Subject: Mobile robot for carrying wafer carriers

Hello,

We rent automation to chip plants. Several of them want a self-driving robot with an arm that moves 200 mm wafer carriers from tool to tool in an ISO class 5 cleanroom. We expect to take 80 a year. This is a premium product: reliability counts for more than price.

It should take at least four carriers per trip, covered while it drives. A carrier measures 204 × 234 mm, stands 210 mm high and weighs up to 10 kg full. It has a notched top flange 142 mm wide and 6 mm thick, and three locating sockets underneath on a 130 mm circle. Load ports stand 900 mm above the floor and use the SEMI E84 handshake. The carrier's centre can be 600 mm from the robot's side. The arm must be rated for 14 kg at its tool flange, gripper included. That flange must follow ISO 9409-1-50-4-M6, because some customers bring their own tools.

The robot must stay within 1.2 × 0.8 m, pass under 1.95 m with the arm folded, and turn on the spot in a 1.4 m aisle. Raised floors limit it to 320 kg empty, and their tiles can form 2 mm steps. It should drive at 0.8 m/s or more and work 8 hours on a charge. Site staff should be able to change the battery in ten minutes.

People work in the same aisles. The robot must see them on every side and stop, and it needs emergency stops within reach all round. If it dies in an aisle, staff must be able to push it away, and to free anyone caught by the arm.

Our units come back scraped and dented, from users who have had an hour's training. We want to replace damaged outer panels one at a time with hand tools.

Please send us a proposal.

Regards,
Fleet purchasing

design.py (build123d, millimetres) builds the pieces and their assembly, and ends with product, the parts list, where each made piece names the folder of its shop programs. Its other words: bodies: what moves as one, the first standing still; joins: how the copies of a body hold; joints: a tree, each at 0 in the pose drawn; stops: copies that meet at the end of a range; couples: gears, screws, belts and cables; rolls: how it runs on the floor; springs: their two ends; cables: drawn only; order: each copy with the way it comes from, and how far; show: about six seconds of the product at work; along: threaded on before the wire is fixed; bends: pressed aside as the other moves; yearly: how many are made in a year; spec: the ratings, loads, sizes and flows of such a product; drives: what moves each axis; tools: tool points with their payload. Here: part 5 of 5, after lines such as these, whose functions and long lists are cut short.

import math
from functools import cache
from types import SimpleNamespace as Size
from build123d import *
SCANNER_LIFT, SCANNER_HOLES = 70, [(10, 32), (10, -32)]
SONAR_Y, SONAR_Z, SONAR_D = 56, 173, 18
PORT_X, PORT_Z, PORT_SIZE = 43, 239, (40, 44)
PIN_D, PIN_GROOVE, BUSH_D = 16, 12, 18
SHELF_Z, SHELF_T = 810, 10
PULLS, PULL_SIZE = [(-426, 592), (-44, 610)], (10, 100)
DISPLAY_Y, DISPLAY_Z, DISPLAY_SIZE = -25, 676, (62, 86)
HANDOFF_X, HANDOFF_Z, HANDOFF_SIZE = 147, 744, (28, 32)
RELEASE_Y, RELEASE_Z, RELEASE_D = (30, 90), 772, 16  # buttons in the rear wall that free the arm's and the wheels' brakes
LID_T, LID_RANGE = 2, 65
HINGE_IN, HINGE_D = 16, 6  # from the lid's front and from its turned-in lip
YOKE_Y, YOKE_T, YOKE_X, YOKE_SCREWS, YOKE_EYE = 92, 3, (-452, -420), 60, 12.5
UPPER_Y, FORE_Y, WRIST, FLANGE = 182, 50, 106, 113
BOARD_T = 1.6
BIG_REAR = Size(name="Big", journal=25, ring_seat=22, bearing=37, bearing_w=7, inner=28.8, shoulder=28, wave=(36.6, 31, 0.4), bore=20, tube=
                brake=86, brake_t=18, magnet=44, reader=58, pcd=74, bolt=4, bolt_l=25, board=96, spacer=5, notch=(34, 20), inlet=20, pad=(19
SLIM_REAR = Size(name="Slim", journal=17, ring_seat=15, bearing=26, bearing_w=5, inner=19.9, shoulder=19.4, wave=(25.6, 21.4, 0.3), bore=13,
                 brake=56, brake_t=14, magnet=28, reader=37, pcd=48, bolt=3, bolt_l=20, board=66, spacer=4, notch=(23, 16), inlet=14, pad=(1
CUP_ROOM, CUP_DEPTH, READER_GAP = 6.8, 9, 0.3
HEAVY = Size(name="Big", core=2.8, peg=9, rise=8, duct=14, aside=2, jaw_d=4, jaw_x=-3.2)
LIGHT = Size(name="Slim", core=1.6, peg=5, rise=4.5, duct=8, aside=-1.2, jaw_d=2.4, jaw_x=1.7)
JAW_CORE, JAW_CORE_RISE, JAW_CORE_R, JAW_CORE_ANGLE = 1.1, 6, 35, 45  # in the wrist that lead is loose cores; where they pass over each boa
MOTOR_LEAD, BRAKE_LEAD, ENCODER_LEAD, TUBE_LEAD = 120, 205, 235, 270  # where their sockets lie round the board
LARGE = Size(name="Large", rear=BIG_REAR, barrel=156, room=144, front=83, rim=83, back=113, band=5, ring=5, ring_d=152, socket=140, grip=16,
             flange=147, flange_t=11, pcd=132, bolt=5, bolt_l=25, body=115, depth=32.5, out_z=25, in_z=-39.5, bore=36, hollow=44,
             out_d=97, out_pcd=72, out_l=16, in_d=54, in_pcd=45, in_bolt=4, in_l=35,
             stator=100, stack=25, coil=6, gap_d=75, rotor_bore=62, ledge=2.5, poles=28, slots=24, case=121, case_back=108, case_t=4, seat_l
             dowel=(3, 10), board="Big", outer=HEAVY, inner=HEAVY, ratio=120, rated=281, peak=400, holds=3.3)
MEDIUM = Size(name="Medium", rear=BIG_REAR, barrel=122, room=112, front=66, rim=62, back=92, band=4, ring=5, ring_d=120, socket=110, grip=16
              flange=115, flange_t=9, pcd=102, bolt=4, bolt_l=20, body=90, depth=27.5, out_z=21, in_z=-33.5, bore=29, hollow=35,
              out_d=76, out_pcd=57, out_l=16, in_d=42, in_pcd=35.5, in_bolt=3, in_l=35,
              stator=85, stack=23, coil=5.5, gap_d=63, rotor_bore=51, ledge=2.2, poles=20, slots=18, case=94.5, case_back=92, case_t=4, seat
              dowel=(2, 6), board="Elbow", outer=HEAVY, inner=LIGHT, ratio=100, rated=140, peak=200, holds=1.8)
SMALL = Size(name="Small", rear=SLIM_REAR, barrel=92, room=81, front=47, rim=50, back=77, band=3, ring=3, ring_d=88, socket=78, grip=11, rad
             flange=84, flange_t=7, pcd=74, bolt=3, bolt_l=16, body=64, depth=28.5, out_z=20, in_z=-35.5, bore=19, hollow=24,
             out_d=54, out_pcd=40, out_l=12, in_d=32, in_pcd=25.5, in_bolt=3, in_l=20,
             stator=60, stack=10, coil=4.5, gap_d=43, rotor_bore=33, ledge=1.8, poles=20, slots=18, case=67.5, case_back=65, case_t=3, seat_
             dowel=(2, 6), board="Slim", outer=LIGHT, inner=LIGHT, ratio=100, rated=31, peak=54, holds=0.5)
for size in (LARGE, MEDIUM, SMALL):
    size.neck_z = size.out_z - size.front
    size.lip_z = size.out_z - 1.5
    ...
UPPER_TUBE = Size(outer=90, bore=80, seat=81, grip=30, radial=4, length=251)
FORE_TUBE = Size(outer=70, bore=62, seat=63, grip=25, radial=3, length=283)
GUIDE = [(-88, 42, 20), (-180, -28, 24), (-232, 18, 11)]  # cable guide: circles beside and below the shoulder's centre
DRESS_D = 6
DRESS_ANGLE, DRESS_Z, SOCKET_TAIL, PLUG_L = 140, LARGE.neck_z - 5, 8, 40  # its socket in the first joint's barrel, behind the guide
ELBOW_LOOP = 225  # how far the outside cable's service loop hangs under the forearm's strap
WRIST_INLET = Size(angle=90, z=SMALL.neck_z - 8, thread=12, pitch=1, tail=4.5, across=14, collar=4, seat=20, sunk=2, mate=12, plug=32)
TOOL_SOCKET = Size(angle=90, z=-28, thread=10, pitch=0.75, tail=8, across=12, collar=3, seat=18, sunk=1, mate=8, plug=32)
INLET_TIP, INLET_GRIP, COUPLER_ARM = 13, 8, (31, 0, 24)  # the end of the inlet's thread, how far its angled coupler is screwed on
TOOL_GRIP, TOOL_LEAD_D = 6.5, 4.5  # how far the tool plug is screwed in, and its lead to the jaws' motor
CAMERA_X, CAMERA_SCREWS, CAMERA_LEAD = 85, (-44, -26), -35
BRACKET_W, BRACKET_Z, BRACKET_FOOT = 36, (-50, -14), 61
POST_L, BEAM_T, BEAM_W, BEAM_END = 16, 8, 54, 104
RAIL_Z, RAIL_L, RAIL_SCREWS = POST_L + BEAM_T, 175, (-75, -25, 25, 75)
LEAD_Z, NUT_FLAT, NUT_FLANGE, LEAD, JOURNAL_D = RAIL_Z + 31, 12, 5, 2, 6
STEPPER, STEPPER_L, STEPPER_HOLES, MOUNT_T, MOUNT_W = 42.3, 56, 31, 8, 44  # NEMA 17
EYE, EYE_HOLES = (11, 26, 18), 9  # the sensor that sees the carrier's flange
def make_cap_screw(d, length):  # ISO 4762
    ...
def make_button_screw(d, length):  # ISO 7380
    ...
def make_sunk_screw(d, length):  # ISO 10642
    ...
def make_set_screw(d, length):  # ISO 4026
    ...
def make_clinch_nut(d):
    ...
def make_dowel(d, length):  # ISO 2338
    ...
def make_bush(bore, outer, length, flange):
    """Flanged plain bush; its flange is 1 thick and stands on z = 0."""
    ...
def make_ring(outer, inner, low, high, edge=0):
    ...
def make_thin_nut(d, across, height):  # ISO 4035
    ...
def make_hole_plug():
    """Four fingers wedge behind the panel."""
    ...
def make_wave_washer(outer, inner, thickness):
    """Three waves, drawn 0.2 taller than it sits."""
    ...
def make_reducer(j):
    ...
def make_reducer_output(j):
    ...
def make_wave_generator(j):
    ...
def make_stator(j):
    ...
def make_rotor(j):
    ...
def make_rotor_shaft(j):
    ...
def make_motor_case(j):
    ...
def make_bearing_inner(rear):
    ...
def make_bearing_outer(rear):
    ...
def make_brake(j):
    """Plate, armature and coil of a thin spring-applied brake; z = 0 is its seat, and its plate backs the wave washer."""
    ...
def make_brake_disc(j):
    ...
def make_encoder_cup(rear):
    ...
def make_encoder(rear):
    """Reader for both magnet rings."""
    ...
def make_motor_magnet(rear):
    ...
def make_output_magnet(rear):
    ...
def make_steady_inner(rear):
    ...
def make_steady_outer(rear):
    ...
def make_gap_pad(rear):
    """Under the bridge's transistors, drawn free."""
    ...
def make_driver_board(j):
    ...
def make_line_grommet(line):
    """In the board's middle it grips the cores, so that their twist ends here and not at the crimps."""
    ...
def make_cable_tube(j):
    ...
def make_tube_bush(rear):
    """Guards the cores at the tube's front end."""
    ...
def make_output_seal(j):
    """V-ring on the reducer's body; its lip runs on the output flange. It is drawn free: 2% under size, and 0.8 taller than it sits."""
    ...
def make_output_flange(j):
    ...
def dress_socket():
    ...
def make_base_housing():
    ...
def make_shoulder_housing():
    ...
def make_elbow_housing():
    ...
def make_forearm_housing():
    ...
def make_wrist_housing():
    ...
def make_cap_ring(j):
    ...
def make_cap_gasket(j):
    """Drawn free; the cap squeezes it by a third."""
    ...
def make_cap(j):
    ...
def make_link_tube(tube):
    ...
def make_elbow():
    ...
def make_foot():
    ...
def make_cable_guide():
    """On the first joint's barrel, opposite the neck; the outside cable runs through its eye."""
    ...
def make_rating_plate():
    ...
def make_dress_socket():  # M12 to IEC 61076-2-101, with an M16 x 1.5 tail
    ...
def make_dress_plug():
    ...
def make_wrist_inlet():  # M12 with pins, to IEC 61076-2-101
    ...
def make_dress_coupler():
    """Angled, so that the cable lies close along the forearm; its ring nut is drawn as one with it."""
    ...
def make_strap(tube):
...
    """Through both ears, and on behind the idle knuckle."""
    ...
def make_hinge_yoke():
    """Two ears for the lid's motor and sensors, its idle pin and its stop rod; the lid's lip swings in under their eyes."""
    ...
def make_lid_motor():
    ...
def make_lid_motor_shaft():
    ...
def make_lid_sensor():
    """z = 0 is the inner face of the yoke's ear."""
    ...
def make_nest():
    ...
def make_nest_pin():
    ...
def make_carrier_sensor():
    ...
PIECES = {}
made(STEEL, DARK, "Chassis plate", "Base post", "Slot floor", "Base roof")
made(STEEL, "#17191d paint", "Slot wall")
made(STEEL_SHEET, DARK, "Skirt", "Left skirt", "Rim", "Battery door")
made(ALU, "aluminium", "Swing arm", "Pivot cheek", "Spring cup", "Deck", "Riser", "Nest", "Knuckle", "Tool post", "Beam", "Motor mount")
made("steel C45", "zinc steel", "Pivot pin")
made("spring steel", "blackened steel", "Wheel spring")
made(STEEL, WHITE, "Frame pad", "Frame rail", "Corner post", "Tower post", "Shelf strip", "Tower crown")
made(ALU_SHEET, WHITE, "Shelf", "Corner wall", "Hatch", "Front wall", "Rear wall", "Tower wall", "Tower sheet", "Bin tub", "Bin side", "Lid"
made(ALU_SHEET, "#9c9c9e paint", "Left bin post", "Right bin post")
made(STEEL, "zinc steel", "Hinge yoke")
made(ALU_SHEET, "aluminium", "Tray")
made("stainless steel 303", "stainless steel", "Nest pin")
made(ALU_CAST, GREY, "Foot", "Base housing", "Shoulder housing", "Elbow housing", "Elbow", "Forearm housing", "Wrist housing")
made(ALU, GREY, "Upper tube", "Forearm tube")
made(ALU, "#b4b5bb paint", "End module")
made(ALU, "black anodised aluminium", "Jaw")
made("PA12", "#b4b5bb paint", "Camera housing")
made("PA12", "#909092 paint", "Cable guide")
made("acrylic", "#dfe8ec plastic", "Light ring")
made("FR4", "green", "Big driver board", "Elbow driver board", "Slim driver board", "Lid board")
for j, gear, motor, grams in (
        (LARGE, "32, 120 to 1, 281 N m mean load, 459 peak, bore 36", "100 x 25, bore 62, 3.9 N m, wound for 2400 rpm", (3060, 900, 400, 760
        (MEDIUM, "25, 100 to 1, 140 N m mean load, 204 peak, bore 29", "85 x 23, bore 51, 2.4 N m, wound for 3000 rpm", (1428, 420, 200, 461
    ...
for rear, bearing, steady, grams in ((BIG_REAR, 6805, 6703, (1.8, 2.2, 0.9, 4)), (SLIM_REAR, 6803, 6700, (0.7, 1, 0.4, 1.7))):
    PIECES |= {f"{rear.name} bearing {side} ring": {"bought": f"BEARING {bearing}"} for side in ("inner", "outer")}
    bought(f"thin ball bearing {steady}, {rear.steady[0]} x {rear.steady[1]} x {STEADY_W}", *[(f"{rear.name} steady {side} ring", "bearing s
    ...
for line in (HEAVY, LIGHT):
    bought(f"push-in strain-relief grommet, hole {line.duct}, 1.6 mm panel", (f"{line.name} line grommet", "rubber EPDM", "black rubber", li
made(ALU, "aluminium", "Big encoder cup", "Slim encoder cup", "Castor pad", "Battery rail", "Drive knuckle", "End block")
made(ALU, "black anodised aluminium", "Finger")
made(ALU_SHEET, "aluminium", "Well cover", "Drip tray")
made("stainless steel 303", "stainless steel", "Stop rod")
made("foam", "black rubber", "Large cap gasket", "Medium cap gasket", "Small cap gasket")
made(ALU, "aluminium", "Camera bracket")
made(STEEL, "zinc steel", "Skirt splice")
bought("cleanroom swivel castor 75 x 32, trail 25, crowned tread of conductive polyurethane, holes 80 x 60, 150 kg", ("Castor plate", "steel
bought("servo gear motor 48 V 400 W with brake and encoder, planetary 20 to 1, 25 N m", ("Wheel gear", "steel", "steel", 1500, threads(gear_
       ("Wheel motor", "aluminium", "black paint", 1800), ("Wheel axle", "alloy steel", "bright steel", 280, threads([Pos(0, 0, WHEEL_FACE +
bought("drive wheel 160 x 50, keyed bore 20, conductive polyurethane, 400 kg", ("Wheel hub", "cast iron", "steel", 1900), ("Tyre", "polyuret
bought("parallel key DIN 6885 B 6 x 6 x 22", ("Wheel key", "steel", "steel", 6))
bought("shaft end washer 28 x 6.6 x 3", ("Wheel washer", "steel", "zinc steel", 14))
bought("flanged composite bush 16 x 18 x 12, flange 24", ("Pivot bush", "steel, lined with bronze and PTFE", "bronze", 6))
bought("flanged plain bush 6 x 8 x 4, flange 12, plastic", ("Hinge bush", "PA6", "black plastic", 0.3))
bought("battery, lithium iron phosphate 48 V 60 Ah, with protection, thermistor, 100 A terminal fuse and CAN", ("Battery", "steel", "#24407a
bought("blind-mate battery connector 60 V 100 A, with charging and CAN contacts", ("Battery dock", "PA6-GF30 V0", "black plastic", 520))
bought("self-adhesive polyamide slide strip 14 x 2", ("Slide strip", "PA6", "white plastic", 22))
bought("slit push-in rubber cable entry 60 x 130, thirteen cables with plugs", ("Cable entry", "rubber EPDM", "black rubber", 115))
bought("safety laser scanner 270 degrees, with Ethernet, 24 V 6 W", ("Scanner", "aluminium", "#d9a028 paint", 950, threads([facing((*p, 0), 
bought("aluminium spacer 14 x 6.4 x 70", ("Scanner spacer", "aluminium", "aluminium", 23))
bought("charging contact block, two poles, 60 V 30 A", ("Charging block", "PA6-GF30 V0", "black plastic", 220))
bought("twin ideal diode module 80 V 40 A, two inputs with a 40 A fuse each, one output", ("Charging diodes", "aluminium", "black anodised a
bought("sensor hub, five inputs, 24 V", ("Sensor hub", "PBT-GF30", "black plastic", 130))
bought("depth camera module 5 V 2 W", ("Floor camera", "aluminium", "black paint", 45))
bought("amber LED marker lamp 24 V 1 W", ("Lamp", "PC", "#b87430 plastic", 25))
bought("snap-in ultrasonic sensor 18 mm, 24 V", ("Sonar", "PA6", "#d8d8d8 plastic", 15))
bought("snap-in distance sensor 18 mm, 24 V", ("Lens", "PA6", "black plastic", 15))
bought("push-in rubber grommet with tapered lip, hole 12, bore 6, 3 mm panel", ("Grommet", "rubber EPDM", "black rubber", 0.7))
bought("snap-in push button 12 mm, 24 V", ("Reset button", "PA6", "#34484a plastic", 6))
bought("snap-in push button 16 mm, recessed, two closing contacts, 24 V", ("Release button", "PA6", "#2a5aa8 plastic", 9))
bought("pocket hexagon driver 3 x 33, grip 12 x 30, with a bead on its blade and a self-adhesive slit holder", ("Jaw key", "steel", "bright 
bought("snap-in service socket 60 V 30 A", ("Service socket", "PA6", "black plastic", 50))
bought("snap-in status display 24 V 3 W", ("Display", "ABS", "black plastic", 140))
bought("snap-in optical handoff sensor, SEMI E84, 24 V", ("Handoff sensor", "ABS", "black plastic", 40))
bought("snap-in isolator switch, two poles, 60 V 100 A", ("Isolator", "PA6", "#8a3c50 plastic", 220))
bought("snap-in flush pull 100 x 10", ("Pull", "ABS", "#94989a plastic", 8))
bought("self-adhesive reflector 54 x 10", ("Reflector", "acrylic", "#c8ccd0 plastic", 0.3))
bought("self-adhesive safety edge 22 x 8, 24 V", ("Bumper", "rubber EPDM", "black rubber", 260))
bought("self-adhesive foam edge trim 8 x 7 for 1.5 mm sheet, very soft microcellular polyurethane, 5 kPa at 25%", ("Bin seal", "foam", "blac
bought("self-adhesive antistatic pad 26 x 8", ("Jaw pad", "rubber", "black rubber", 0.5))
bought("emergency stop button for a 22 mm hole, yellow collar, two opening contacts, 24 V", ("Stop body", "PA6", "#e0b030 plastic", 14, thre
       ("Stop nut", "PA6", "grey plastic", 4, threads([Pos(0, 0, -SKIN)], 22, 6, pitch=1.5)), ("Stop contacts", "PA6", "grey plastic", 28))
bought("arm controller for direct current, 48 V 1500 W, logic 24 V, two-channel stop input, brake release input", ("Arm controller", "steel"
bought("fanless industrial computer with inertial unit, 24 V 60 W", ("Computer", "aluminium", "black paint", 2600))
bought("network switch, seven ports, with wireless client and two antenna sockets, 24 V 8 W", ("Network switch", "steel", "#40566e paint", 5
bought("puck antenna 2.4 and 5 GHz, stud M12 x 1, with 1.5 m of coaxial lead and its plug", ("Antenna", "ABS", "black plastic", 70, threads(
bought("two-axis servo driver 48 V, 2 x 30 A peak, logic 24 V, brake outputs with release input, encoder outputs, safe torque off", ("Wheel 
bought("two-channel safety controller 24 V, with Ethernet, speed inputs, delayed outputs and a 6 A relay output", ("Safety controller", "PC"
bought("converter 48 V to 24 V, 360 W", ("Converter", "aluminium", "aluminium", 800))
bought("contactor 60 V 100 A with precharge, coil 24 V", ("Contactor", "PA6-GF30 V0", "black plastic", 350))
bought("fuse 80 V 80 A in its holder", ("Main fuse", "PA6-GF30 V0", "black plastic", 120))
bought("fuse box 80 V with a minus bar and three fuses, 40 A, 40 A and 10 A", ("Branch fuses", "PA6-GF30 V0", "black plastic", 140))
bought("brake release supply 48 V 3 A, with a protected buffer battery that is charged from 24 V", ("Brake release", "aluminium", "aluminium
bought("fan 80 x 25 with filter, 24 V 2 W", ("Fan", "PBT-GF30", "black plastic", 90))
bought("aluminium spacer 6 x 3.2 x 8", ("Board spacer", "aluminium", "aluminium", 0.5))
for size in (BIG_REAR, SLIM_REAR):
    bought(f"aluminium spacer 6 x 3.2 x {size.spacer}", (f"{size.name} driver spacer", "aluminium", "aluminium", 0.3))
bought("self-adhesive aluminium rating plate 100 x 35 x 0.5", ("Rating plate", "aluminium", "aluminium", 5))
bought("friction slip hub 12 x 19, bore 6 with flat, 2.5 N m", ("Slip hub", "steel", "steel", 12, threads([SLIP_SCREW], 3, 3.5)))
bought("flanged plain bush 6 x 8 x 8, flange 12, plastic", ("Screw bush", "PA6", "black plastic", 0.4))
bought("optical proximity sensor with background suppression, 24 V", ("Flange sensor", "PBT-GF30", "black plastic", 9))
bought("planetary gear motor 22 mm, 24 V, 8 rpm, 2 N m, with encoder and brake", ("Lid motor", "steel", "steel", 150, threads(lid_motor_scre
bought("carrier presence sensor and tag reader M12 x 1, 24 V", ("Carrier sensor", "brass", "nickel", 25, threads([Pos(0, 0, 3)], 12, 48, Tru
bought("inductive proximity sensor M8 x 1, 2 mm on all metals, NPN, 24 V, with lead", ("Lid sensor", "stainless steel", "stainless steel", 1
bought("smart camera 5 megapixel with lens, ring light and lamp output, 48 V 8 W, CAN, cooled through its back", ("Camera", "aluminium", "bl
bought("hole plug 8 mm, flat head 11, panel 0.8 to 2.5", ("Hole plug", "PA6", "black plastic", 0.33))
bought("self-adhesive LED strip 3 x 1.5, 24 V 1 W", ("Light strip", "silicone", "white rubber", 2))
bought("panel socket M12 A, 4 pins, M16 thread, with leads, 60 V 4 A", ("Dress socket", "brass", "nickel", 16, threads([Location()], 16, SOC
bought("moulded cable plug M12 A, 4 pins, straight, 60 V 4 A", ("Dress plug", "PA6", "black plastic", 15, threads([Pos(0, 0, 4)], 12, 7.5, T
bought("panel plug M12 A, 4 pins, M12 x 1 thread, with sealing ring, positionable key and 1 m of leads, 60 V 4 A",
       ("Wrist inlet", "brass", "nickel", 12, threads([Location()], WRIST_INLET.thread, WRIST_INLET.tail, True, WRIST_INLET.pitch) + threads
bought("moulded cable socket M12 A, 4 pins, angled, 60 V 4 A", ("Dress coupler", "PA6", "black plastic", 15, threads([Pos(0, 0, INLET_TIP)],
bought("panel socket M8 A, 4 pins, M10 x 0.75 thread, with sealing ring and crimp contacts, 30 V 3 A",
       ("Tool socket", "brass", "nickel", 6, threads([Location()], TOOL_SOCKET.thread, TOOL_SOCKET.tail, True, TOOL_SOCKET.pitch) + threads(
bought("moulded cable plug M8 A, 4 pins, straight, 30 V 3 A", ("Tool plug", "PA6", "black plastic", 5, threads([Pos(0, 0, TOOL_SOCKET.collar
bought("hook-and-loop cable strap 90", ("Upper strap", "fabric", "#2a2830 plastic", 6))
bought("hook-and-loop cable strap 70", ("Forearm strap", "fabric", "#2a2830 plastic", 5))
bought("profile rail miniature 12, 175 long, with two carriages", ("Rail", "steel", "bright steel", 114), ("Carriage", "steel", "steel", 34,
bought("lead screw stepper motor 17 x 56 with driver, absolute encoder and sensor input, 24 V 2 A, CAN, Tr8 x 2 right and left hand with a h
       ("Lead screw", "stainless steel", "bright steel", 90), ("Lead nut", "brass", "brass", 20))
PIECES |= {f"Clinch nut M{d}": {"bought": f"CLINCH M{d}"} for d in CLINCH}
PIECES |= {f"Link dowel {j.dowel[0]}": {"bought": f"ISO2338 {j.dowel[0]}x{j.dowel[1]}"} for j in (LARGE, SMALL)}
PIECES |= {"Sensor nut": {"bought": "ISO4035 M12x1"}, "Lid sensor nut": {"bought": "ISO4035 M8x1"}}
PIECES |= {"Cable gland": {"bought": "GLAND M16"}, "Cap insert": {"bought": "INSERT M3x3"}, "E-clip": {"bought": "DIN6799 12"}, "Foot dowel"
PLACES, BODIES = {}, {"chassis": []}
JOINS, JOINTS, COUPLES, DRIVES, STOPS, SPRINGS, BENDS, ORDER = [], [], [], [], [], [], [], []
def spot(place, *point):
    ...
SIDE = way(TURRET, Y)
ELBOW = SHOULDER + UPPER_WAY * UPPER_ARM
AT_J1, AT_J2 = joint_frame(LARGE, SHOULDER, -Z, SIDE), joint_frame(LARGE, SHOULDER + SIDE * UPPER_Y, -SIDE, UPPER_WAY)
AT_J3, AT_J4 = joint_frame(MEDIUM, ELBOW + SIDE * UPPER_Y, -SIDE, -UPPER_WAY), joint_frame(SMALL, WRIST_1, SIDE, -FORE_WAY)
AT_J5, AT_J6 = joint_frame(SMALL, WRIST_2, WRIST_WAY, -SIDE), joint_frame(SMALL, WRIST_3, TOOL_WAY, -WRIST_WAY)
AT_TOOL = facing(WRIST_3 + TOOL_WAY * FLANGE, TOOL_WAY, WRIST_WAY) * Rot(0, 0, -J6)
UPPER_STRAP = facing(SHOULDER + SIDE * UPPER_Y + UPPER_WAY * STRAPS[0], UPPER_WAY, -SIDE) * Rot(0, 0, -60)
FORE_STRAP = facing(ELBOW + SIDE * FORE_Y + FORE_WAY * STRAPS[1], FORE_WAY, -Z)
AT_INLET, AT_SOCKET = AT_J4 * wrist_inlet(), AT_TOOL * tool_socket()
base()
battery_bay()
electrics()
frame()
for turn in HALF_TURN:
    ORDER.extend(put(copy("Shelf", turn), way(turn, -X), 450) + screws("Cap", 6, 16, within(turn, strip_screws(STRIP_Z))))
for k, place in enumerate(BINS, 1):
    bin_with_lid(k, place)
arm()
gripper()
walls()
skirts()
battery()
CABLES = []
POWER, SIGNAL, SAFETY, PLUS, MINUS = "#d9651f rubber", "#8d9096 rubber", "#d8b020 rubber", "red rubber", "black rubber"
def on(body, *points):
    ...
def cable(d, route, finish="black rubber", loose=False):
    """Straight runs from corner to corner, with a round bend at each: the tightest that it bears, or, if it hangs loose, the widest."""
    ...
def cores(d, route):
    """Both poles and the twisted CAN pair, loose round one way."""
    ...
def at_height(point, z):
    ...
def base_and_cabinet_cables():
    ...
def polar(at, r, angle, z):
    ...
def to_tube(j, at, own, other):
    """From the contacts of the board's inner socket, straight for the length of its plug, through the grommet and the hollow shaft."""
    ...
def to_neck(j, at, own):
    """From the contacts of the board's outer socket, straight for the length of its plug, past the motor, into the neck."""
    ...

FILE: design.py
def past_board(at, own, other, angle=JAW_CORE_ANGLE, z=SMALL.neck_z):
    """The jaws' cores in a wrist joint: along the motor, round the board's edge, and through the grommet and the hollow shaft."""
    back, x = SMALL.board_z - BOARD_T - JAW_CORE_RISE, LIGHT.jaw_x
    return on(own, polar(at, JAW_CORE_R, angle, z), polar(at, JAW_CORE_R, angle, back), spot(at, x, 0, back)) + on(other, spot(at, x, 0, SMALL.out_z + SMALL.floor + 6))


def joint_leads(j, at, own):
    rear, top = j.rear, j.board_z - BOARD_T - 2.2
    cable(rear.lead_d - 1, on(own, polar(at, rear.lead_r, MOTOR_LEAD, j.case_floor + 2), polar(at, rear.lead_r, MOTOR_LEAD, j.board_z)), POWER)
    for angle, start, z in ((BRAKE_LEAD, rear.brake, j.brake_end + 4), (ENCODER_LEAD, rear.reader, j.brake_end - CUP_ROOM / 2)):
        r = rear.board / 2 + 2.5
        cable(1.5, on(own, polar(at, start / 2, angle, z), polar(at, r, angle, z), polar(at, r, angle, top), polar(at, r - 5, angle, top)), SIGNAL)


def arm_cables(inside, outside):
    joints = [(LARGE, AT_J1, "shoulder", "chassis"), (LARGE, AT_J2, "upper arm", "shoulder"), (MEDIUM, AT_J3, "upper arm", "forearm"),
              (SMALL, AT_J4, "forearm", "wrist 1"), (SMALL, AT_J5, "wrist 1", "wrist 2"), (SMALL, AT_J6, "wrist 2", "hand")]
    tubes, necks, z = [to_tube(*joint) for joint in joints], [to_neck(*joint[:3]) for joint in joints], SHELF_Z - 35
    for joint in joints:
        joint_leads(*joint[:3])
    back, r = LARGE.board_z - 24, LARGE.case_back / 2 + 3
    cores(HEAVY.core, on("chassis", inside, at_height(inside, z), at_height(tubes[0][-1][1], z)) + tubes[0][::-1])
    low, high = spot(AT_J1, HEAVY.jaw_x, 0, LARGE.out_z + LARGE.floor), spot(AT_J1, HEAVY.jaw_x, 0, back)
    cable(HEAVY.jaw_d, on("chassis", outside, at_height(outside, z - 20), at_height(low, z - 20), low)
          + on("shoulder", high, polar(AT_J1, r, DRESS_ANGLE, back), polar(AT_J1, r, DRESS_ANGLE, DRESS_Z), spot(AT_J1 * dress_socket(), 0, 0, -SOCKET_TAIL)))
    cores(HEAVY.core, necks[0] + tubes[1][::-1])
    cores(HEAVY.core, necks[1] + necks[2][::-1])
    cores(LIGHT.core, tubes[2] + on("forearm", ELBOW + SIDE * FORE_Y) + necks[3][::-1])
    cores(LIGHT.core, tubes[3] + necks[4][::-1])
    cores(LIGHT.core, tubes[4] + necks[5][::-1])
    cores(LIGHT.core, tubes[5] + on("hand", spot(AT_TOOL, 0, 0, CAMERA_LEAD), spot(AT_TOOL, CAMERA_X, 0, CAMERA_LEAD), spot(AT_TOOL, CAMERA_X, 0, BRACKET_Z[1])))
    x, y, z = -(BEAM_W + EYE[0]) / 2, BEAM_END + MOUNT_T + 25, RAIL_Z + 1
    cable(3, on("hand", *[spot(AT_TOOL, *p) for p in ((x, EYE[1] / 2, z), (x, y, z), (x, y, LEAD_Z - 8), (-STEPPER / 2, y, LEAD_Z - 8))]))
    for y, colour in ((-0.5, PLUS), (0.5, MINUS)):
        led, x = AT_TOOL * Pos(0, y) * led_lead(), CAMERA_X - 4
        corners = [spot(AT_TOOL, 25, y, CAMERA_LEAD + 3), spot(AT_TOOL, x, y, CAMERA_LEAD + 3), spot(AT_TOOL, x, y, BRACKET_Z[1])]
        cable(0.9, on("hand", spot(led), spot(led, 0, 0, -16), *corners), colour)
    eye, outlet = AT_J1 * Pos(GUIDE[1][0], 0, LARGE.neck_z + GUIDE[1][1]), AT_J1 * dress_socket()
    upper, fore = UPPER_STRAP * Pos(UPPER_TUBE.outer / 2 + 8, 0, 0), FORE_STRAP * Pos(FORE_TUBE.outer / 2 + 8, 0, 0)
    motor, coupler = AT_TOOL * Pos(-STEPPER / 2, BEAM_END + MOUNT_T + STEPPER_L - 10, LEAD_Z), AT_INLET * Pos(COUPLER_ARM)
    # Torsion-rated polyurethane robot cable, with a service loop for the whole range of J2 before the upper strap, and one for J3 between the straps.
    # No outside loop follows the wrist's full turns, so it ends under J4 instead of hanging on to the hand
    cable(DRESS_D, on("shoulder", spot(outlet, 0, 0, PLUG_L), spot(outlet, 0, 0, PLUG_L + 40), spot(eye, 0, 60, 0), spot(eye, 0, -60, 0), spot(eye, -55, -110, -10), spot(eye, -35, -85, -85), spot(eye, 90, 0, -85))
          + on("upper arm", spot(upper, 20, 45, -170), spot(upper, 0, 0, -50), spot(upper, 0, 0, 45), spot(fore, 30, -45, -215), spot(fore, ELBOW_LOOP, -60, -165), spot(fore, ELBOW_LOOP, -40, -90))
          + on("forearm", spot(fore, 0, 0, -60), spot(fore, 0, 0, 60), spot(coupler, 50, 0, 0), spot(coupler)), loose=True)
    cores(JAW_CORE, on("forearm", spot(AT_INLET, 0, 0, -WRIST_INLET.tail)) + past_board(AT_J4, "forearm", "wrist 1", WRIST_INLET.angle, WRIST_INLET.z)
          + past_board(AT_J5, "wrist 1", "wrist 2") + past_board(AT_J6, "wrist 2", "hand") + on("hand", spot(AT_SOCKET, 0, 0, -25), spot(AT_SOCKET, 0, 0, -TOOL_SOCKET.tail)))
    cable(TOOL_LEAD_D, on("hand", spot(AT_SOCKET, 0, 0, TOOL_SOCKET.plug), spot(AT_SOCKET, 0, 0, TOOL_SOCKET.plug + 15), spot(motor, -20, 0, -30), spot(motor, -20, 0, 0), spot(motor)))


arm_cables(*base_and_cabinet_cables())


def copies(piece, shape):
    return [place * shape for place in PLACES[piece]]


def arm_at(*angles):
    return {f"J{k}": angle for k, angle in enumerate(angles, 1)}


STOWED, LOOKING, AT_PORT = arm_at(0, 0, 0, 0, 0, 0), arm_at(103, -55, -35, -20, -40, 0), arm_at(103, -79, -42, -37, 0, -17)
OVER_BIN, NEAR_BIN, IN_BIN = arm_at(49, -8, 4, -12, 0, 37), arm_at(49, -25, 24, -49, 0, 37), arm_at(49, -70, 33, -103, 0, 37)

if __name__ == "__main__":
    assembly = Compound(children=[
        *copies("Chassis plate", make_chassis_plate()),  # Chassis plate
        *copies("Slot floor", make_slot_floor()),  # Slot floor
        *copies("Base roof", make_base_roof()),  # Base roof
        *copies("Base post", make_base_post()),  # Base post
        *copies("Slot wall", make_slot_wall()),  # Slot wall
        *copies("Castor pad", make_castor_pad()),  # Castor pad
        *copies("Castor plate", make_castor_plate()),  # Castor plate
        *copies("Castor fork", make_castor_fork()),  # Castor fork
        *copies("Castor wheel", make_castor_wheel()),  # Castor wheel
        *copies("Swing arm", make_swing_arm()),  # Swing arm
        *copies("Wheel gear", make_wheel_gear()),  # Wheel gear
        *copies("Wheel motor", make_wheel_motor()),  # Wheel motor
        *copies("Wheel axle", make_wheel_axle()),  # Wheel axle
        *copies("Wheel key", make_key()),  # Wheel key
        *copies("Wheel hub", make_wheel_hub()),  # Wheel hub
        *copies("Tyre", make_tyre()),  # Tyre
        *copies("Pivot bush", make_bush(PIN_D, BUSH_D + 0.04, 11, 24)),  # Pivot bush
        *copies("Spring cup", make_spring_cup()),  # Spring cup
        *copies("Wheel spring", make_wheel_spring()),  # Wheel spring
        *copies("Pivot cheek", make_pivot_cheek()),  # Pivot cheek
        *copies("Pivot pin", make_pivot_pin()),  # Pivot pin
        *copies("E-clip", make_e_clip()),  # E-clip
        *copies("Wheel washer", make_ring(28, 6.6, 0, 3)),  # Wheel washer
        *copies("Cable gland", make_cable_gland()),  # Cable gland
        *copies("Charging block", make_charge_block()),  # Charging block
        *copies("Scanner spacer", make_ring(14, 6.4, 0, SCANNER_LIFT)),  # Scanner spacer
        *copies("Scanner", make_scanner()),  # Scanner
        *copies("Scanner hood", make_scanner_hood()),  # Scanner hood
        *copies("Tray", make_tray()),  # Tray
        *copies("Cable entry", make_cable_entry()),  # Cable entry
        *copies("Well cover", make_well_cover()),  # Well cover
        *copies("Arm controller", make_unit("Arm controller")),  # Arm controller
        *copies("Computer", make_unit("Computer")),  # Computer
        *copies("Network switch", make_unit("Network switch")),  # Network switch
        *copies("Wheel driver", make_unit("Wheel driver")),  # Wheel driver
        *copies("Safety controller", make_unit("Safety controller")),  # Safety controller
        *copies("Converter", make_unit("Converter")),  # Converter
        *copies("Contactor", make_unit("Contactor")),  # Contactor
        *copies("Main fuse", make_unit("Main fuse")),  # Main fuse
        *copies("Branch fuses", make_unit("Branch fuses")),  # Branch fuses
        *copies("Brake release", make_unit("Brake release")),  # Brake release
        *copies("Fan", make_fan()),  # Fan
        *copies("Board spacer", make_ring(6, 3.2, 0, 8)),  # Board spacer
        *copies("Lid board", make_lid_board()),  # Lid board
        *copies("Frame pad", make_frame_pad()),  # Frame pad
        *copies("Tower crown", make_tower_crown()),  # Tower crown
        *copies("Frame rail", make_frame_rail()),  # Frame rail
        *copies("Corner post", make_corner_post()),  # Corner post
        *copies("Tower post", make_tower_post()),  # Tower post
        *copies("Shelf strip", make_shelf_strip()),  # Shelf strip
        *copies("Deck", make_deck()),  # Deck
        *copies("Antenna", make_antenna()),  # Antenna
        *copies("Tower sheet", make_tower_sheet()),  # Tower sheet
        *copies("Shelf", make_shelf()),  # Shelf
        *copies("Bin tub", make_bin_tub()),  # Bin tub
        *copies("Nest", make_nest()),  # Nest
        *copies("Hinge yoke", make_hinge_yoke()),  # Hinge yoke
        *copies("Bin side", make_bin_side()),  # Bin side
        *copies("Bin seal", make_bin_seal()),  # Bin seal
        *copies("Clinch nut M3", make_clinch_nut(3)),  # Clinch nut M3
        *copies("Right bin post", make_bin_post(-1)),  # Right bin post
        *copies("Left bin post", make_bin_post(1)),  # Left bin post
        *copies("Lid motor", make_lid_motor()),  # Lid motor
        *copies("Lid motor shaft", make_lid_motor_shaft()),  # Lid motor shaft
        *copies("Hinge bush", make_bush(HINGE_D + 0.04, 8.05, YOKE_T, 12)),  # Hinge bush
        *copies("Hinge pin", make_dowel(6, 24)),  # Hinge pin
        *copies("Knuckle", make_knuckle()),  # Knuckle
        *copies("Drive knuckle", make_drive_knuckle()),  # Drive knuckle
        *copies("Slip hub", make_slip_hub()),  # Slip hub
        *copies("Stop rod", make_stop_rod()),  # Stop rod
        *copies("Clinch nut M4", make_clinch_nut(4)),  # Clinch nut M4
        *copies("Grommet", make_grommet()),  # Grommet
        *copies("Lid sensor", make_lid_sensor()),  # Lid sensor
        *copies("Lid sensor nut", make_thin_nut(8, 13, 4)),  # Lid sensor nut
        *copies("Nest pin", make_nest_pin()),  # Nest pin
        *copies("Carrier sensor", make_carrier_sensor()),  # Carrier sensor
        *copies("Sensor nut", make_thin_nut(12, 18, 6)),  # Sensor nut
        *copies("Lid", make_lid()),  # Lid
        *copies("Foot dowel", make_dowel(6, 60)),  # Foot dowel
        *copies("Riser", make_riser()),  # Riser
        *copies("Foot", make_foot()),  # Foot
        *copies("Base housing", make_base_housing()),  # Base housing
        *copies("Large motor case", make_motor_case(LARGE)),  # Large motor case
        *copies("Large stator", make_stator(LARGE)),  # Large stator
        *copies("Large reducer", make_reducer(LARGE)),  # Large reducer
        *copies("Large wave generator", make_wave_generator(LARGE)),  # Large wave generator
        *copies("Large rotor shaft", make_rotor_shaft(LARGE)),  # Large rotor shaft
        *copies("Large rotor", make_rotor(LARGE)),  # Large rotor
        *copies("Large reducer output", make_reducer_output(LARGE)),  # Large reducer output
        *copies("Large output flange", make_output_flange(LARGE)),  # Large output flange
        *copies("Large cable tube", make_cable_tube(LARGE)),  # Large cable tube
        *copies("Big bearing inner ring", make_bearing_inner(BIG_REAR)),  # Big bearing inner ring
        *copies("Big bearing outer ring", make_bearing_outer(BIG_REAR)),  # Big bearing outer ring
        *copies("Turret brake", make_brake(LARGE)),  # Turret brake
        *copies("Turret brake disc", make_brake_disc(LARGE)),  # Turret brake disc
        *copies("Large brake", make_brake(LARGE)),  # Large brake
        *copies("Large brake disc", make_brake_disc(LARGE)),  # Large brake disc
        *copies("Big motor magnet", make_motor_magnet(BIG_REAR)),  # Big motor magnet
        *copies("Big output magnet", make_output_magnet(BIG_REAR)),  # Big output magnet
        *copies("Large output seal", make_output_seal(LARGE)),  # Large output seal
        *copies("Big tube bush", make_tube_bush(BIG_REAR)),  # Big tube bush
        *copies("Big encoder", make_encoder(BIG_REAR)),  # Big encoder
        *copies("Big wave washer", make_wave_washer(*BIG_REAR.wave)),  # Big wave washer
        *copies("Big encoder cup", make_encoder_cup(BIG_REAR)),  # Big encoder cup
        *copies("Big steady inner ring", make_steady_inner(BIG_REAR)),  # Big steady inner ring
        *copies("Big steady outer ring", make_steady_outer(BIG_REAR)),  # Big steady outer ring
        *copies("Big gap pad", make_gap_pad(BIG_REAR)),  # Big gap pad
        *copies("Big line grommet", make_line_grommet(HEAVY)),  # Big line grommet
        *copies("Big driver board", make_driver_board(LARGE)),  # Big driver board
        *copies("Big driver spacer", make_ring(6, 3.2, 0, BIG_REAR.spacer)),  # Big driver spacer
        *copies("Slim driver spacer", make_ring(6, 3.2, 0, SLIM_REAR.spacer)),  # Slim driver spacer
        *copies("Link dowel 3", make_dowel(*LARGE.dowel)),  # Link dowel 3
        *copies("Large cap", make_cap(LARGE)),  # Large cap
        *copies("Large cap ring", make_cap_ring(LARGE)),  # Large cap ring
        *copies("Large cap gasket", make_cap_gasket(LARGE)),  # Large cap gasket
        *copies("Cap insert", make_ring(4, 3, -3, 0)),  # Cap insert
        *copies("Shoulder housing", make_shoulder_housing()),  # Shoulder housing
        *copies("Elbow housing", make_elbow_housing()),  # Elbow housing
        *copies("Medium motor case", make_motor_case(MEDIUM)),  # Medium motor case
        *copies("Medium stator", make_stator(MEDIUM)),  # Medium stator
        *copies("Medium reducer", make_reducer(MEDIUM)),  # Medium reducer
        *copies("Medium wave generator", make_wave_generator(MEDIUM)),  # Medium wave generator
        *copies("Medium rotor shaft", make_rotor_shaft(MEDIUM)),  # Medium rotor shaft
        *copies("Medium rotor", make_rotor(MEDIUM)),  # Medium rotor
        *copies("Medium reducer output", make_reducer_output(MEDIUM)),  # Medium reducer output
        *copies("Medium output flange", make_output_flange(MEDIUM)),  # Medium output flange
        *copies("Medium cable tube", make_cable_tube(MEDIUM)),  # Medium cable tube
        *copies("Medium brake", make_brake(MEDIUM)),  # Medium brake
        *copies("Medium brake disc", make_brake_disc(MEDIUM)),  # Medium brake disc
        *copies("Medium output seal", make_output_seal(MEDIUM)),  # Medium output seal
        *copies("Elbow driver board", make_driver_board(MEDIUM)),  # Elbow driver board
        *copies("Link dowel 2", make_dowel(*SMALL.dowel)),  # Link dowel 2
        *copies("Medium cap", make_cap(MEDIUM)),  # Medium cap
        *copies("Medium cap ring", make_cap_ring(MEDIUM)),  # Medium cap ring
        *copies("Medium cap gasket", make_cap_gasket(MEDIUM)),  # Medium cap gasket
        *copies("Upper tube", make_link_tube(UPPER_TUBE)),  # Upper tube
        *copies("Elbow", make_elbow()),  # Elbow
        *copies("Forearm housing", make_forearm_housing()),  # Forearm housing
        *copies("Small motor case", make_motor_case(SMALL)),  # Small motor case
        *copies("Small stator", make_stator(SMALL)),  # Small stator
        *copies("Small reducer", make_reducer(SMALL)),  # Small reducer
        *copies("Small wave generator", make_wave_generator(SMALL)),  # Small wave generator
        *copies("Small rotor shaft", make_rotor_shaft(SMALL)),  # Small rotor shaft
        *copies("Small rotor", make_rotor(SMALL)),  # Small rotor
        *copies("Small reducer output", make_reducer_output(SMALL)),  # Small reducer output
        *copies("Small output flange", make_output_flange(SMALL)),  # Small output flange
        *copies("Small cable tube", make_cable_tube(SMALL)),  # Small cable tube
        *copies("Slim bearing inner ring", make_bearing_inner(SLIM_REAR)),  # Slim bearing inner ring
        *copies("Slim bearing outer ring", make_bearing_outer(SLIM_REAR)),  # Slim bearing outer ring
        *copies("Small brake", make_brake(SMALL)),  # Small brake
        *copies("Small brake disc", make_brake_disc(SMALL)),  # Small brake disc
        *copies("Slim motor magnet", make_motor_magnet(SLIM_REAR)),  # Slim motor magnet
        *copies("Slim output magnet", make_output_magnet(SLIM_REAR)),  # Slim output magnet
        *copies("Small output seal", make_output_seal(SMALL)),  # Small output seal
        *copies("Slim tube bush", make_tube_bush(SLIM_REAR)),  # Slim tube bush
        *copies("Slim encoder", make_encoder(SLIM_REAR)),  # Slim encoder
        *copies("Slim wave washer", make_wave_washer(*SLIM_REAR.wave)),  # Slim wave washer
        *copies("Slim encoder cup", make_encoder_cup(SLIM_REAR)),  # Slim encoder cup
        *copies("Slim steady inner ring", make_steady_inner(SLIM_REAR)),  # Slim steady inner ring
        *copies("Slim steady outer ring", make_steady_outer(SLIM_REAR)),  # Slim steady outer ring
        *copies("Slim gap pad", make_gap_pad(SLIM_REAR)),  # Slim gap pad
        *copies("Slim line grommet", make_line_grommet(LIGHT)),  # Slim line grommet
        *copies("Slim driver board", make_driver_board(SMALL)),  # Slim driver board
        *copies("Small cap", make_cap(SMALL)),  # Small cap
        *copies("Small cap ring", make_cap_ring(SMALL)),  # Small cap ring
        *copies("Small cap gasket", make_cap_gasket(SMALL)),  # Small cap gasket
        *copies("Forearm tube", make_link_tube(FORE_TUBE)),  # Forearm tube
        *copies("Wrist housing", make_wrist_housing()),  # Wrist housing
        *copies("End module", make_end_module()),  # End module
        *copies("Light ring", make_light_ring()),  # Light ring
        *copies("Camera bracket", make_camera_bracket()),  # Camera bracket
        *copies("Hole plug", make_hole_plug()),  # Hole plug
        *copies("Camera housing", make_camera_housing()),  # Camera housing
        *copies("Camera", make_camera()),  # Camera
        *copies("Light strip", make_light_strip()),  # Light strip
        *copies("Cable guide", make_cable_guide()),  # Cable guide
        *copies("Dress socket", make_dress_socket()),  # Dress socket
        *copies("Dress plug", make_dress_plug()),  # Dress plug
        *copies("Wrist inlet", make_wrist_inlet()),  # Wrist inlet
        *copies("Dress coupler", make_dress_coupler()),  # Dress coupler
        *copies("Tool socket", make_tool_socket()),  # Tool socket
        *copies("Tool plug", make_tool_plug()),  # Tool plug
        *copies("Rating plate", make_rating_plate()),  # Rating plate
        *copies("Upper strap", make_strap(UPPER_TUBE)),  # Upper strap
        *copies("Forearm strap", make_strap(FORE_TUBE)),  # Forearm strap
        *copies("Tool post", make_tool_post()),  # Tool post
        *copies("Beam", make_beam()),  # Beam
        *copies("Motor mount", make_motor_mount()),  # Motor mount
        *copies("Rail", make_rail()),  # Rail
        *copies("Tool dowel", make_dowel(6, 12)),  # Tool dowel
        *copies("Jaw motor", make_stepper()),  # Jaw motor
        *copies("Lead screw", make_lead_screw()),  # Lead screw
        *copies("Carriage", make_carriage()),  # Carriage
        *copies("Lead nut", make_lead_nut()),  # Lead nut
        *copies("Jaw", make_jaw()),  # Jaw
        *copies("Finger", make_finger()),  # Finger
        *copies("Jaw pad", make_jaw_pad()),  # Jaw pad
        *copies("Flange sensor", make_flange_sensor()),  # Flange sensor
        *copies("End block", make_end_block()),  # End block
        *copies("Screw bush", make_bush(JOURNAL_D + 0.04, JOURNAL_D + 2.05, MOUNT_T - 1, 12)),  # Screw bush
        *copies("Drip tray", make_drip_tray()),  # Drip tray
        *copies("Rim", make_rim()),  # Rim
        *copies("Corner wall", make_corner_wall()),  # Corner wall
        *copies("Tower wall", make_tower_wall()),  # Tower wall
        *copies("Front wall", make_front_wall()),  # Front wall
        *copies("Hatch", make_hatch()),  # Hatch
        *copies("Stop body", make_stop_body()),  # Stop body
        *copies("Stop head", make_stop_head()),  # Stop head
        *copies("Stop nut", make_stop_nut()),  # Stop nut
        *copies("Stop contacts", make_stop_contacts()),  # Stop contacts
        *copies("Pull", make_snap_in(PULL_SIZE, 2, 1.5, 9, 1.2)),  # Pull
        *copies("Reset button", make_round_insert(12, 3, 20)),  # Reset button
        *copies("Rear wall", make_rear_wall()),  # Rear wall
        *copies("Display", make_snap_in(DISPLAY_SIZE, 4, 3, 25)),  # Display
        *copies("Lens", make_round_insert(SONAR_D, 2.5, 16)),  # Lens
        *copies("Handoff sensor", make_snap_in(HANDOFF_SIZE, 3, 4, 25)),  # Handoff sensor
        *copies("Isolator", make_isolator()),  # Isolator
        *copies("Release button", make_round_insert(RELEASE_D, 3, 20)),  # Release button
        *copies("Key holder", make_key_holder()),  # Key holder
        *copies("Jaw key", make_jaw_key()),  # Jaw key
        *copies("Battery", make_battery()),  # Battery
        *copies("Battery rail", make_battery_rail()),  # Battery rail
        *copies("Slide strip", make_slide_strip()),  # Slide strip
        *copies("Battery dock", make_battery_dock()),  # Battery dock
        *copies("Battery door", make_battery_door()),  # Battery door
        *copies("Sensor hub", make_sensor_hub()),  # Sensor hub
        *copies("Charging diodes", make_charging_diodes()),  # Charging diodes
        *copies("Floor camera", make_floor_camera()),  # Floor camera
        *copies("Skirt", make_skirt(1)),  # Skirt
        *copies("Left skirt", make_skirt(-1)),  # Left skirt
        *copies("Skirt splice", make_skirt_splice()),  # Skirt splice
        *copies("Reflector", make_reflector()),  # Reflector
        *copies("Bumper", make_bumper()),  # Bumper
        *copies("Lamp", make_lamp()),  # Lamp
        *copies("Sonar", make_round_insert(SONAR_D, 2.5, 16)),  # Sonar
        *copies("Service socket", make_snap_in(PORT_SIZE, 3, 2, 30, 1.5)),  # Service socket
        *copies("Button screw M3x5", make_button_screw(3, 5)),  # Button screw M3x5
        *copies("Button screw M3x6", make_button_screw(3, 6)),  # Button screw M3x6
        *copies("Button screw M3x12", make_button_screw(3, 12)),  # Button screw M3x12
        *copies("Button screw M4x6", make_button_screw(4, 6)),  # Button screw M4x6
        *copies("Button screw M4x8", make_button_screw(4, 8)),  # Button screw M4x8
        *copies("Button screw M4x10", make_button_screw(4, 10)),  # Button screw M4x10
        *copies("Button screw M4x12", make_button_screw(4, 12)),  # Button screw M4x12
        *copies("Button screw M4x16", make_button_screw(4, 16)),  # Button screw M4x16
        *copies("Cap screw M2x6", make_cap_screw(2, 6)),  # Cap screw M2x6
        *copies("Cap screw M3x10", make_cap_screw(3, 10)),  # Cap screw M3x10
        *copies("Cap screw M3x12", make_cap_screw(3, 12)),  # Cap screw M3x12
        *copies("Cap screw M3x16", make_cap_screw(3, 16)),  # Cap screw M3x16
        *copies("Cap screw M3x20", make_cap_screw(3, 20)),  # Cap screw M3x20
        *copies("Cap screw M3x35", make_cap_screw(3, 35)),  # Cap screw M3x35
        *copies("Cap screw M4x10", make_cap_screw(4, 10)),  # Cap screw M4x10
        *copies("Cap screw M4x16", make_cap_screw(4, 16)),  # Cap screw M4x16
        *copies("Cap screw M4x20", make_cap_screw(4, 20)),  # Cap screw M4x20
        *copies("Cap screw M4x25", make_cap_screw(4, 25)),  # Cap screw M4x25
        *copies("Cap screw M4x30", make_cap_screw(4, 30)),  # Cap screw M4x30
        *copies("Cap screw M4x35", make_cap_screw(4, 35)),  # Cap screw M4x35
        *copies("Cap screw M5x16", make_cap_screw(5, 16)),  # Cap screw M5x16
        *copies("Cap screw M5x20", make_cap_screw(5, 20)),  # Cap screw M5x20
        *copies("Cap screw M5x25", make_cap_screw(5, 25)),  # Cap screw M5x25
        *copies("Cap screw M6x16", make_cap_screw(6, 16)),  # Cap screw M6x16
        *copies("Cap screw M6x20", make_cap_screw(6, 20)),  # Cap screw M6x20
        *copies("Cap screw M6x30", make_cap_screw(6, 30)),  # Cap screw M6x30
        *copies("Cap screw M6x35", make_cap_screw(6, 35)),  # Cap screw M6x35
        *copies("Cap screw M6x90", make_cap_screw(6, 90)),  # Cap screw M6x90
        *copies("Cap screw M8x16", make_cap_screw(8, 16)),  # Cap screw M8x16
        *copies("Cap screw M8x30", make_cap_screw(8, 30)),  # Cap screw M8x30
        *copies("Cap screw M10x70", make_cap_screw(10, 70)),  # Cap screw M10x70
        *copies("Set screw M3x4", make_set_screw(3, 4)),  # Set screw M3x4
        *copies("Set screw M4x6", make_set_screw(4, 6)),  # Set screw M4x6
        *copies("Sunk screw M3x10", make_sunk_screw(3, 10)),  # Sunk screw M3x10
        *copies("Sunk screw M3x14", make_sunk_screw(3, 14)),  # Sunk screw M3x14
        *copies("Sunk screw M3x25", make_sunk_screw(3, 25)),  # Sunk screw M3x25
        *copies("Sunk screw M4x12", make_sunk_screw(4, 12)),  # Sunk screw M4x12
        *copies("Sunk screw M5x12", make_sunk_screw(5, 12)),  # Sunk screw M5x12
        *copies("Sunk screw M6x35", make_sunk_screw(6, 35)),  # Sunk screw M6x35
    ])

product = {
    "name": "Cleanroom mobile manipulator for wafer carriers",
    "yearly": 80,
    "pieces": PIECES, "bodies": BODIES, "joins": JOINS, "joints": JOINTS, "couples": COUPLES, "stops": STOPS, "springs": SPRINGS, "bends": BENDS, "drives": DRIVES, "cables": CABLES, "order": ORDER,
    "rolls": {"along": [-1, 0, 0], "wheels": [["right wheel", "Tyre-1"], ["left wheel", "Tyre-2"], *[[f"castor wheel {k}", f"Castor wheel-{k}"] for k in (1, 2, 3, 4)]]},
    "tools": [{"on": "End module-1", "at": AT_TOOL.position, "payload_kg": 14}],
    "show": [{"move": {"roll": 400}, "seconds": 1.3},  # drives up to the station with its lids shut
             {"move": LOOKING | {"left jaw": -14, "lid 1": LID_RANGE}, "seconds": 1.4},  # opens a bin and reads the station's landmark
             {"move": AT_PORT, "seconds": 0.6},
             {"move": {"left jaw": 2}, "seconds": 0.4},  # takes the carrier by its top flange
             {"move": OVER_BIN, "seconds": 1},
             {"move": NEAR_BIN, "seconds": 0.4},
             {"move": IN_BIN, "seconds": 0.5},  # sets it on the bin's three pins
             {"move": {"left jaw": -14}, "seconds": 0.4},
             {"move": NEAR_BIN, "seconds": 0.4},
             {"move": OVER_BIN, "seconds": 0.3},
             {"move": STOWED | {"left jaw": 0}, "seconds": 0.5},
             {"move": {"lid 1": 0}, "seconds": 0.6}],
    "spec": {"grams": 260000, "volts": 48, "run_hours": 8,
             "loads": [{"on": f"{piece}-1", "newtons": newtons, "way": [0, 0, -1]} for piece, newtons in (("Finger", 70), ("Nest", 140))]},
}
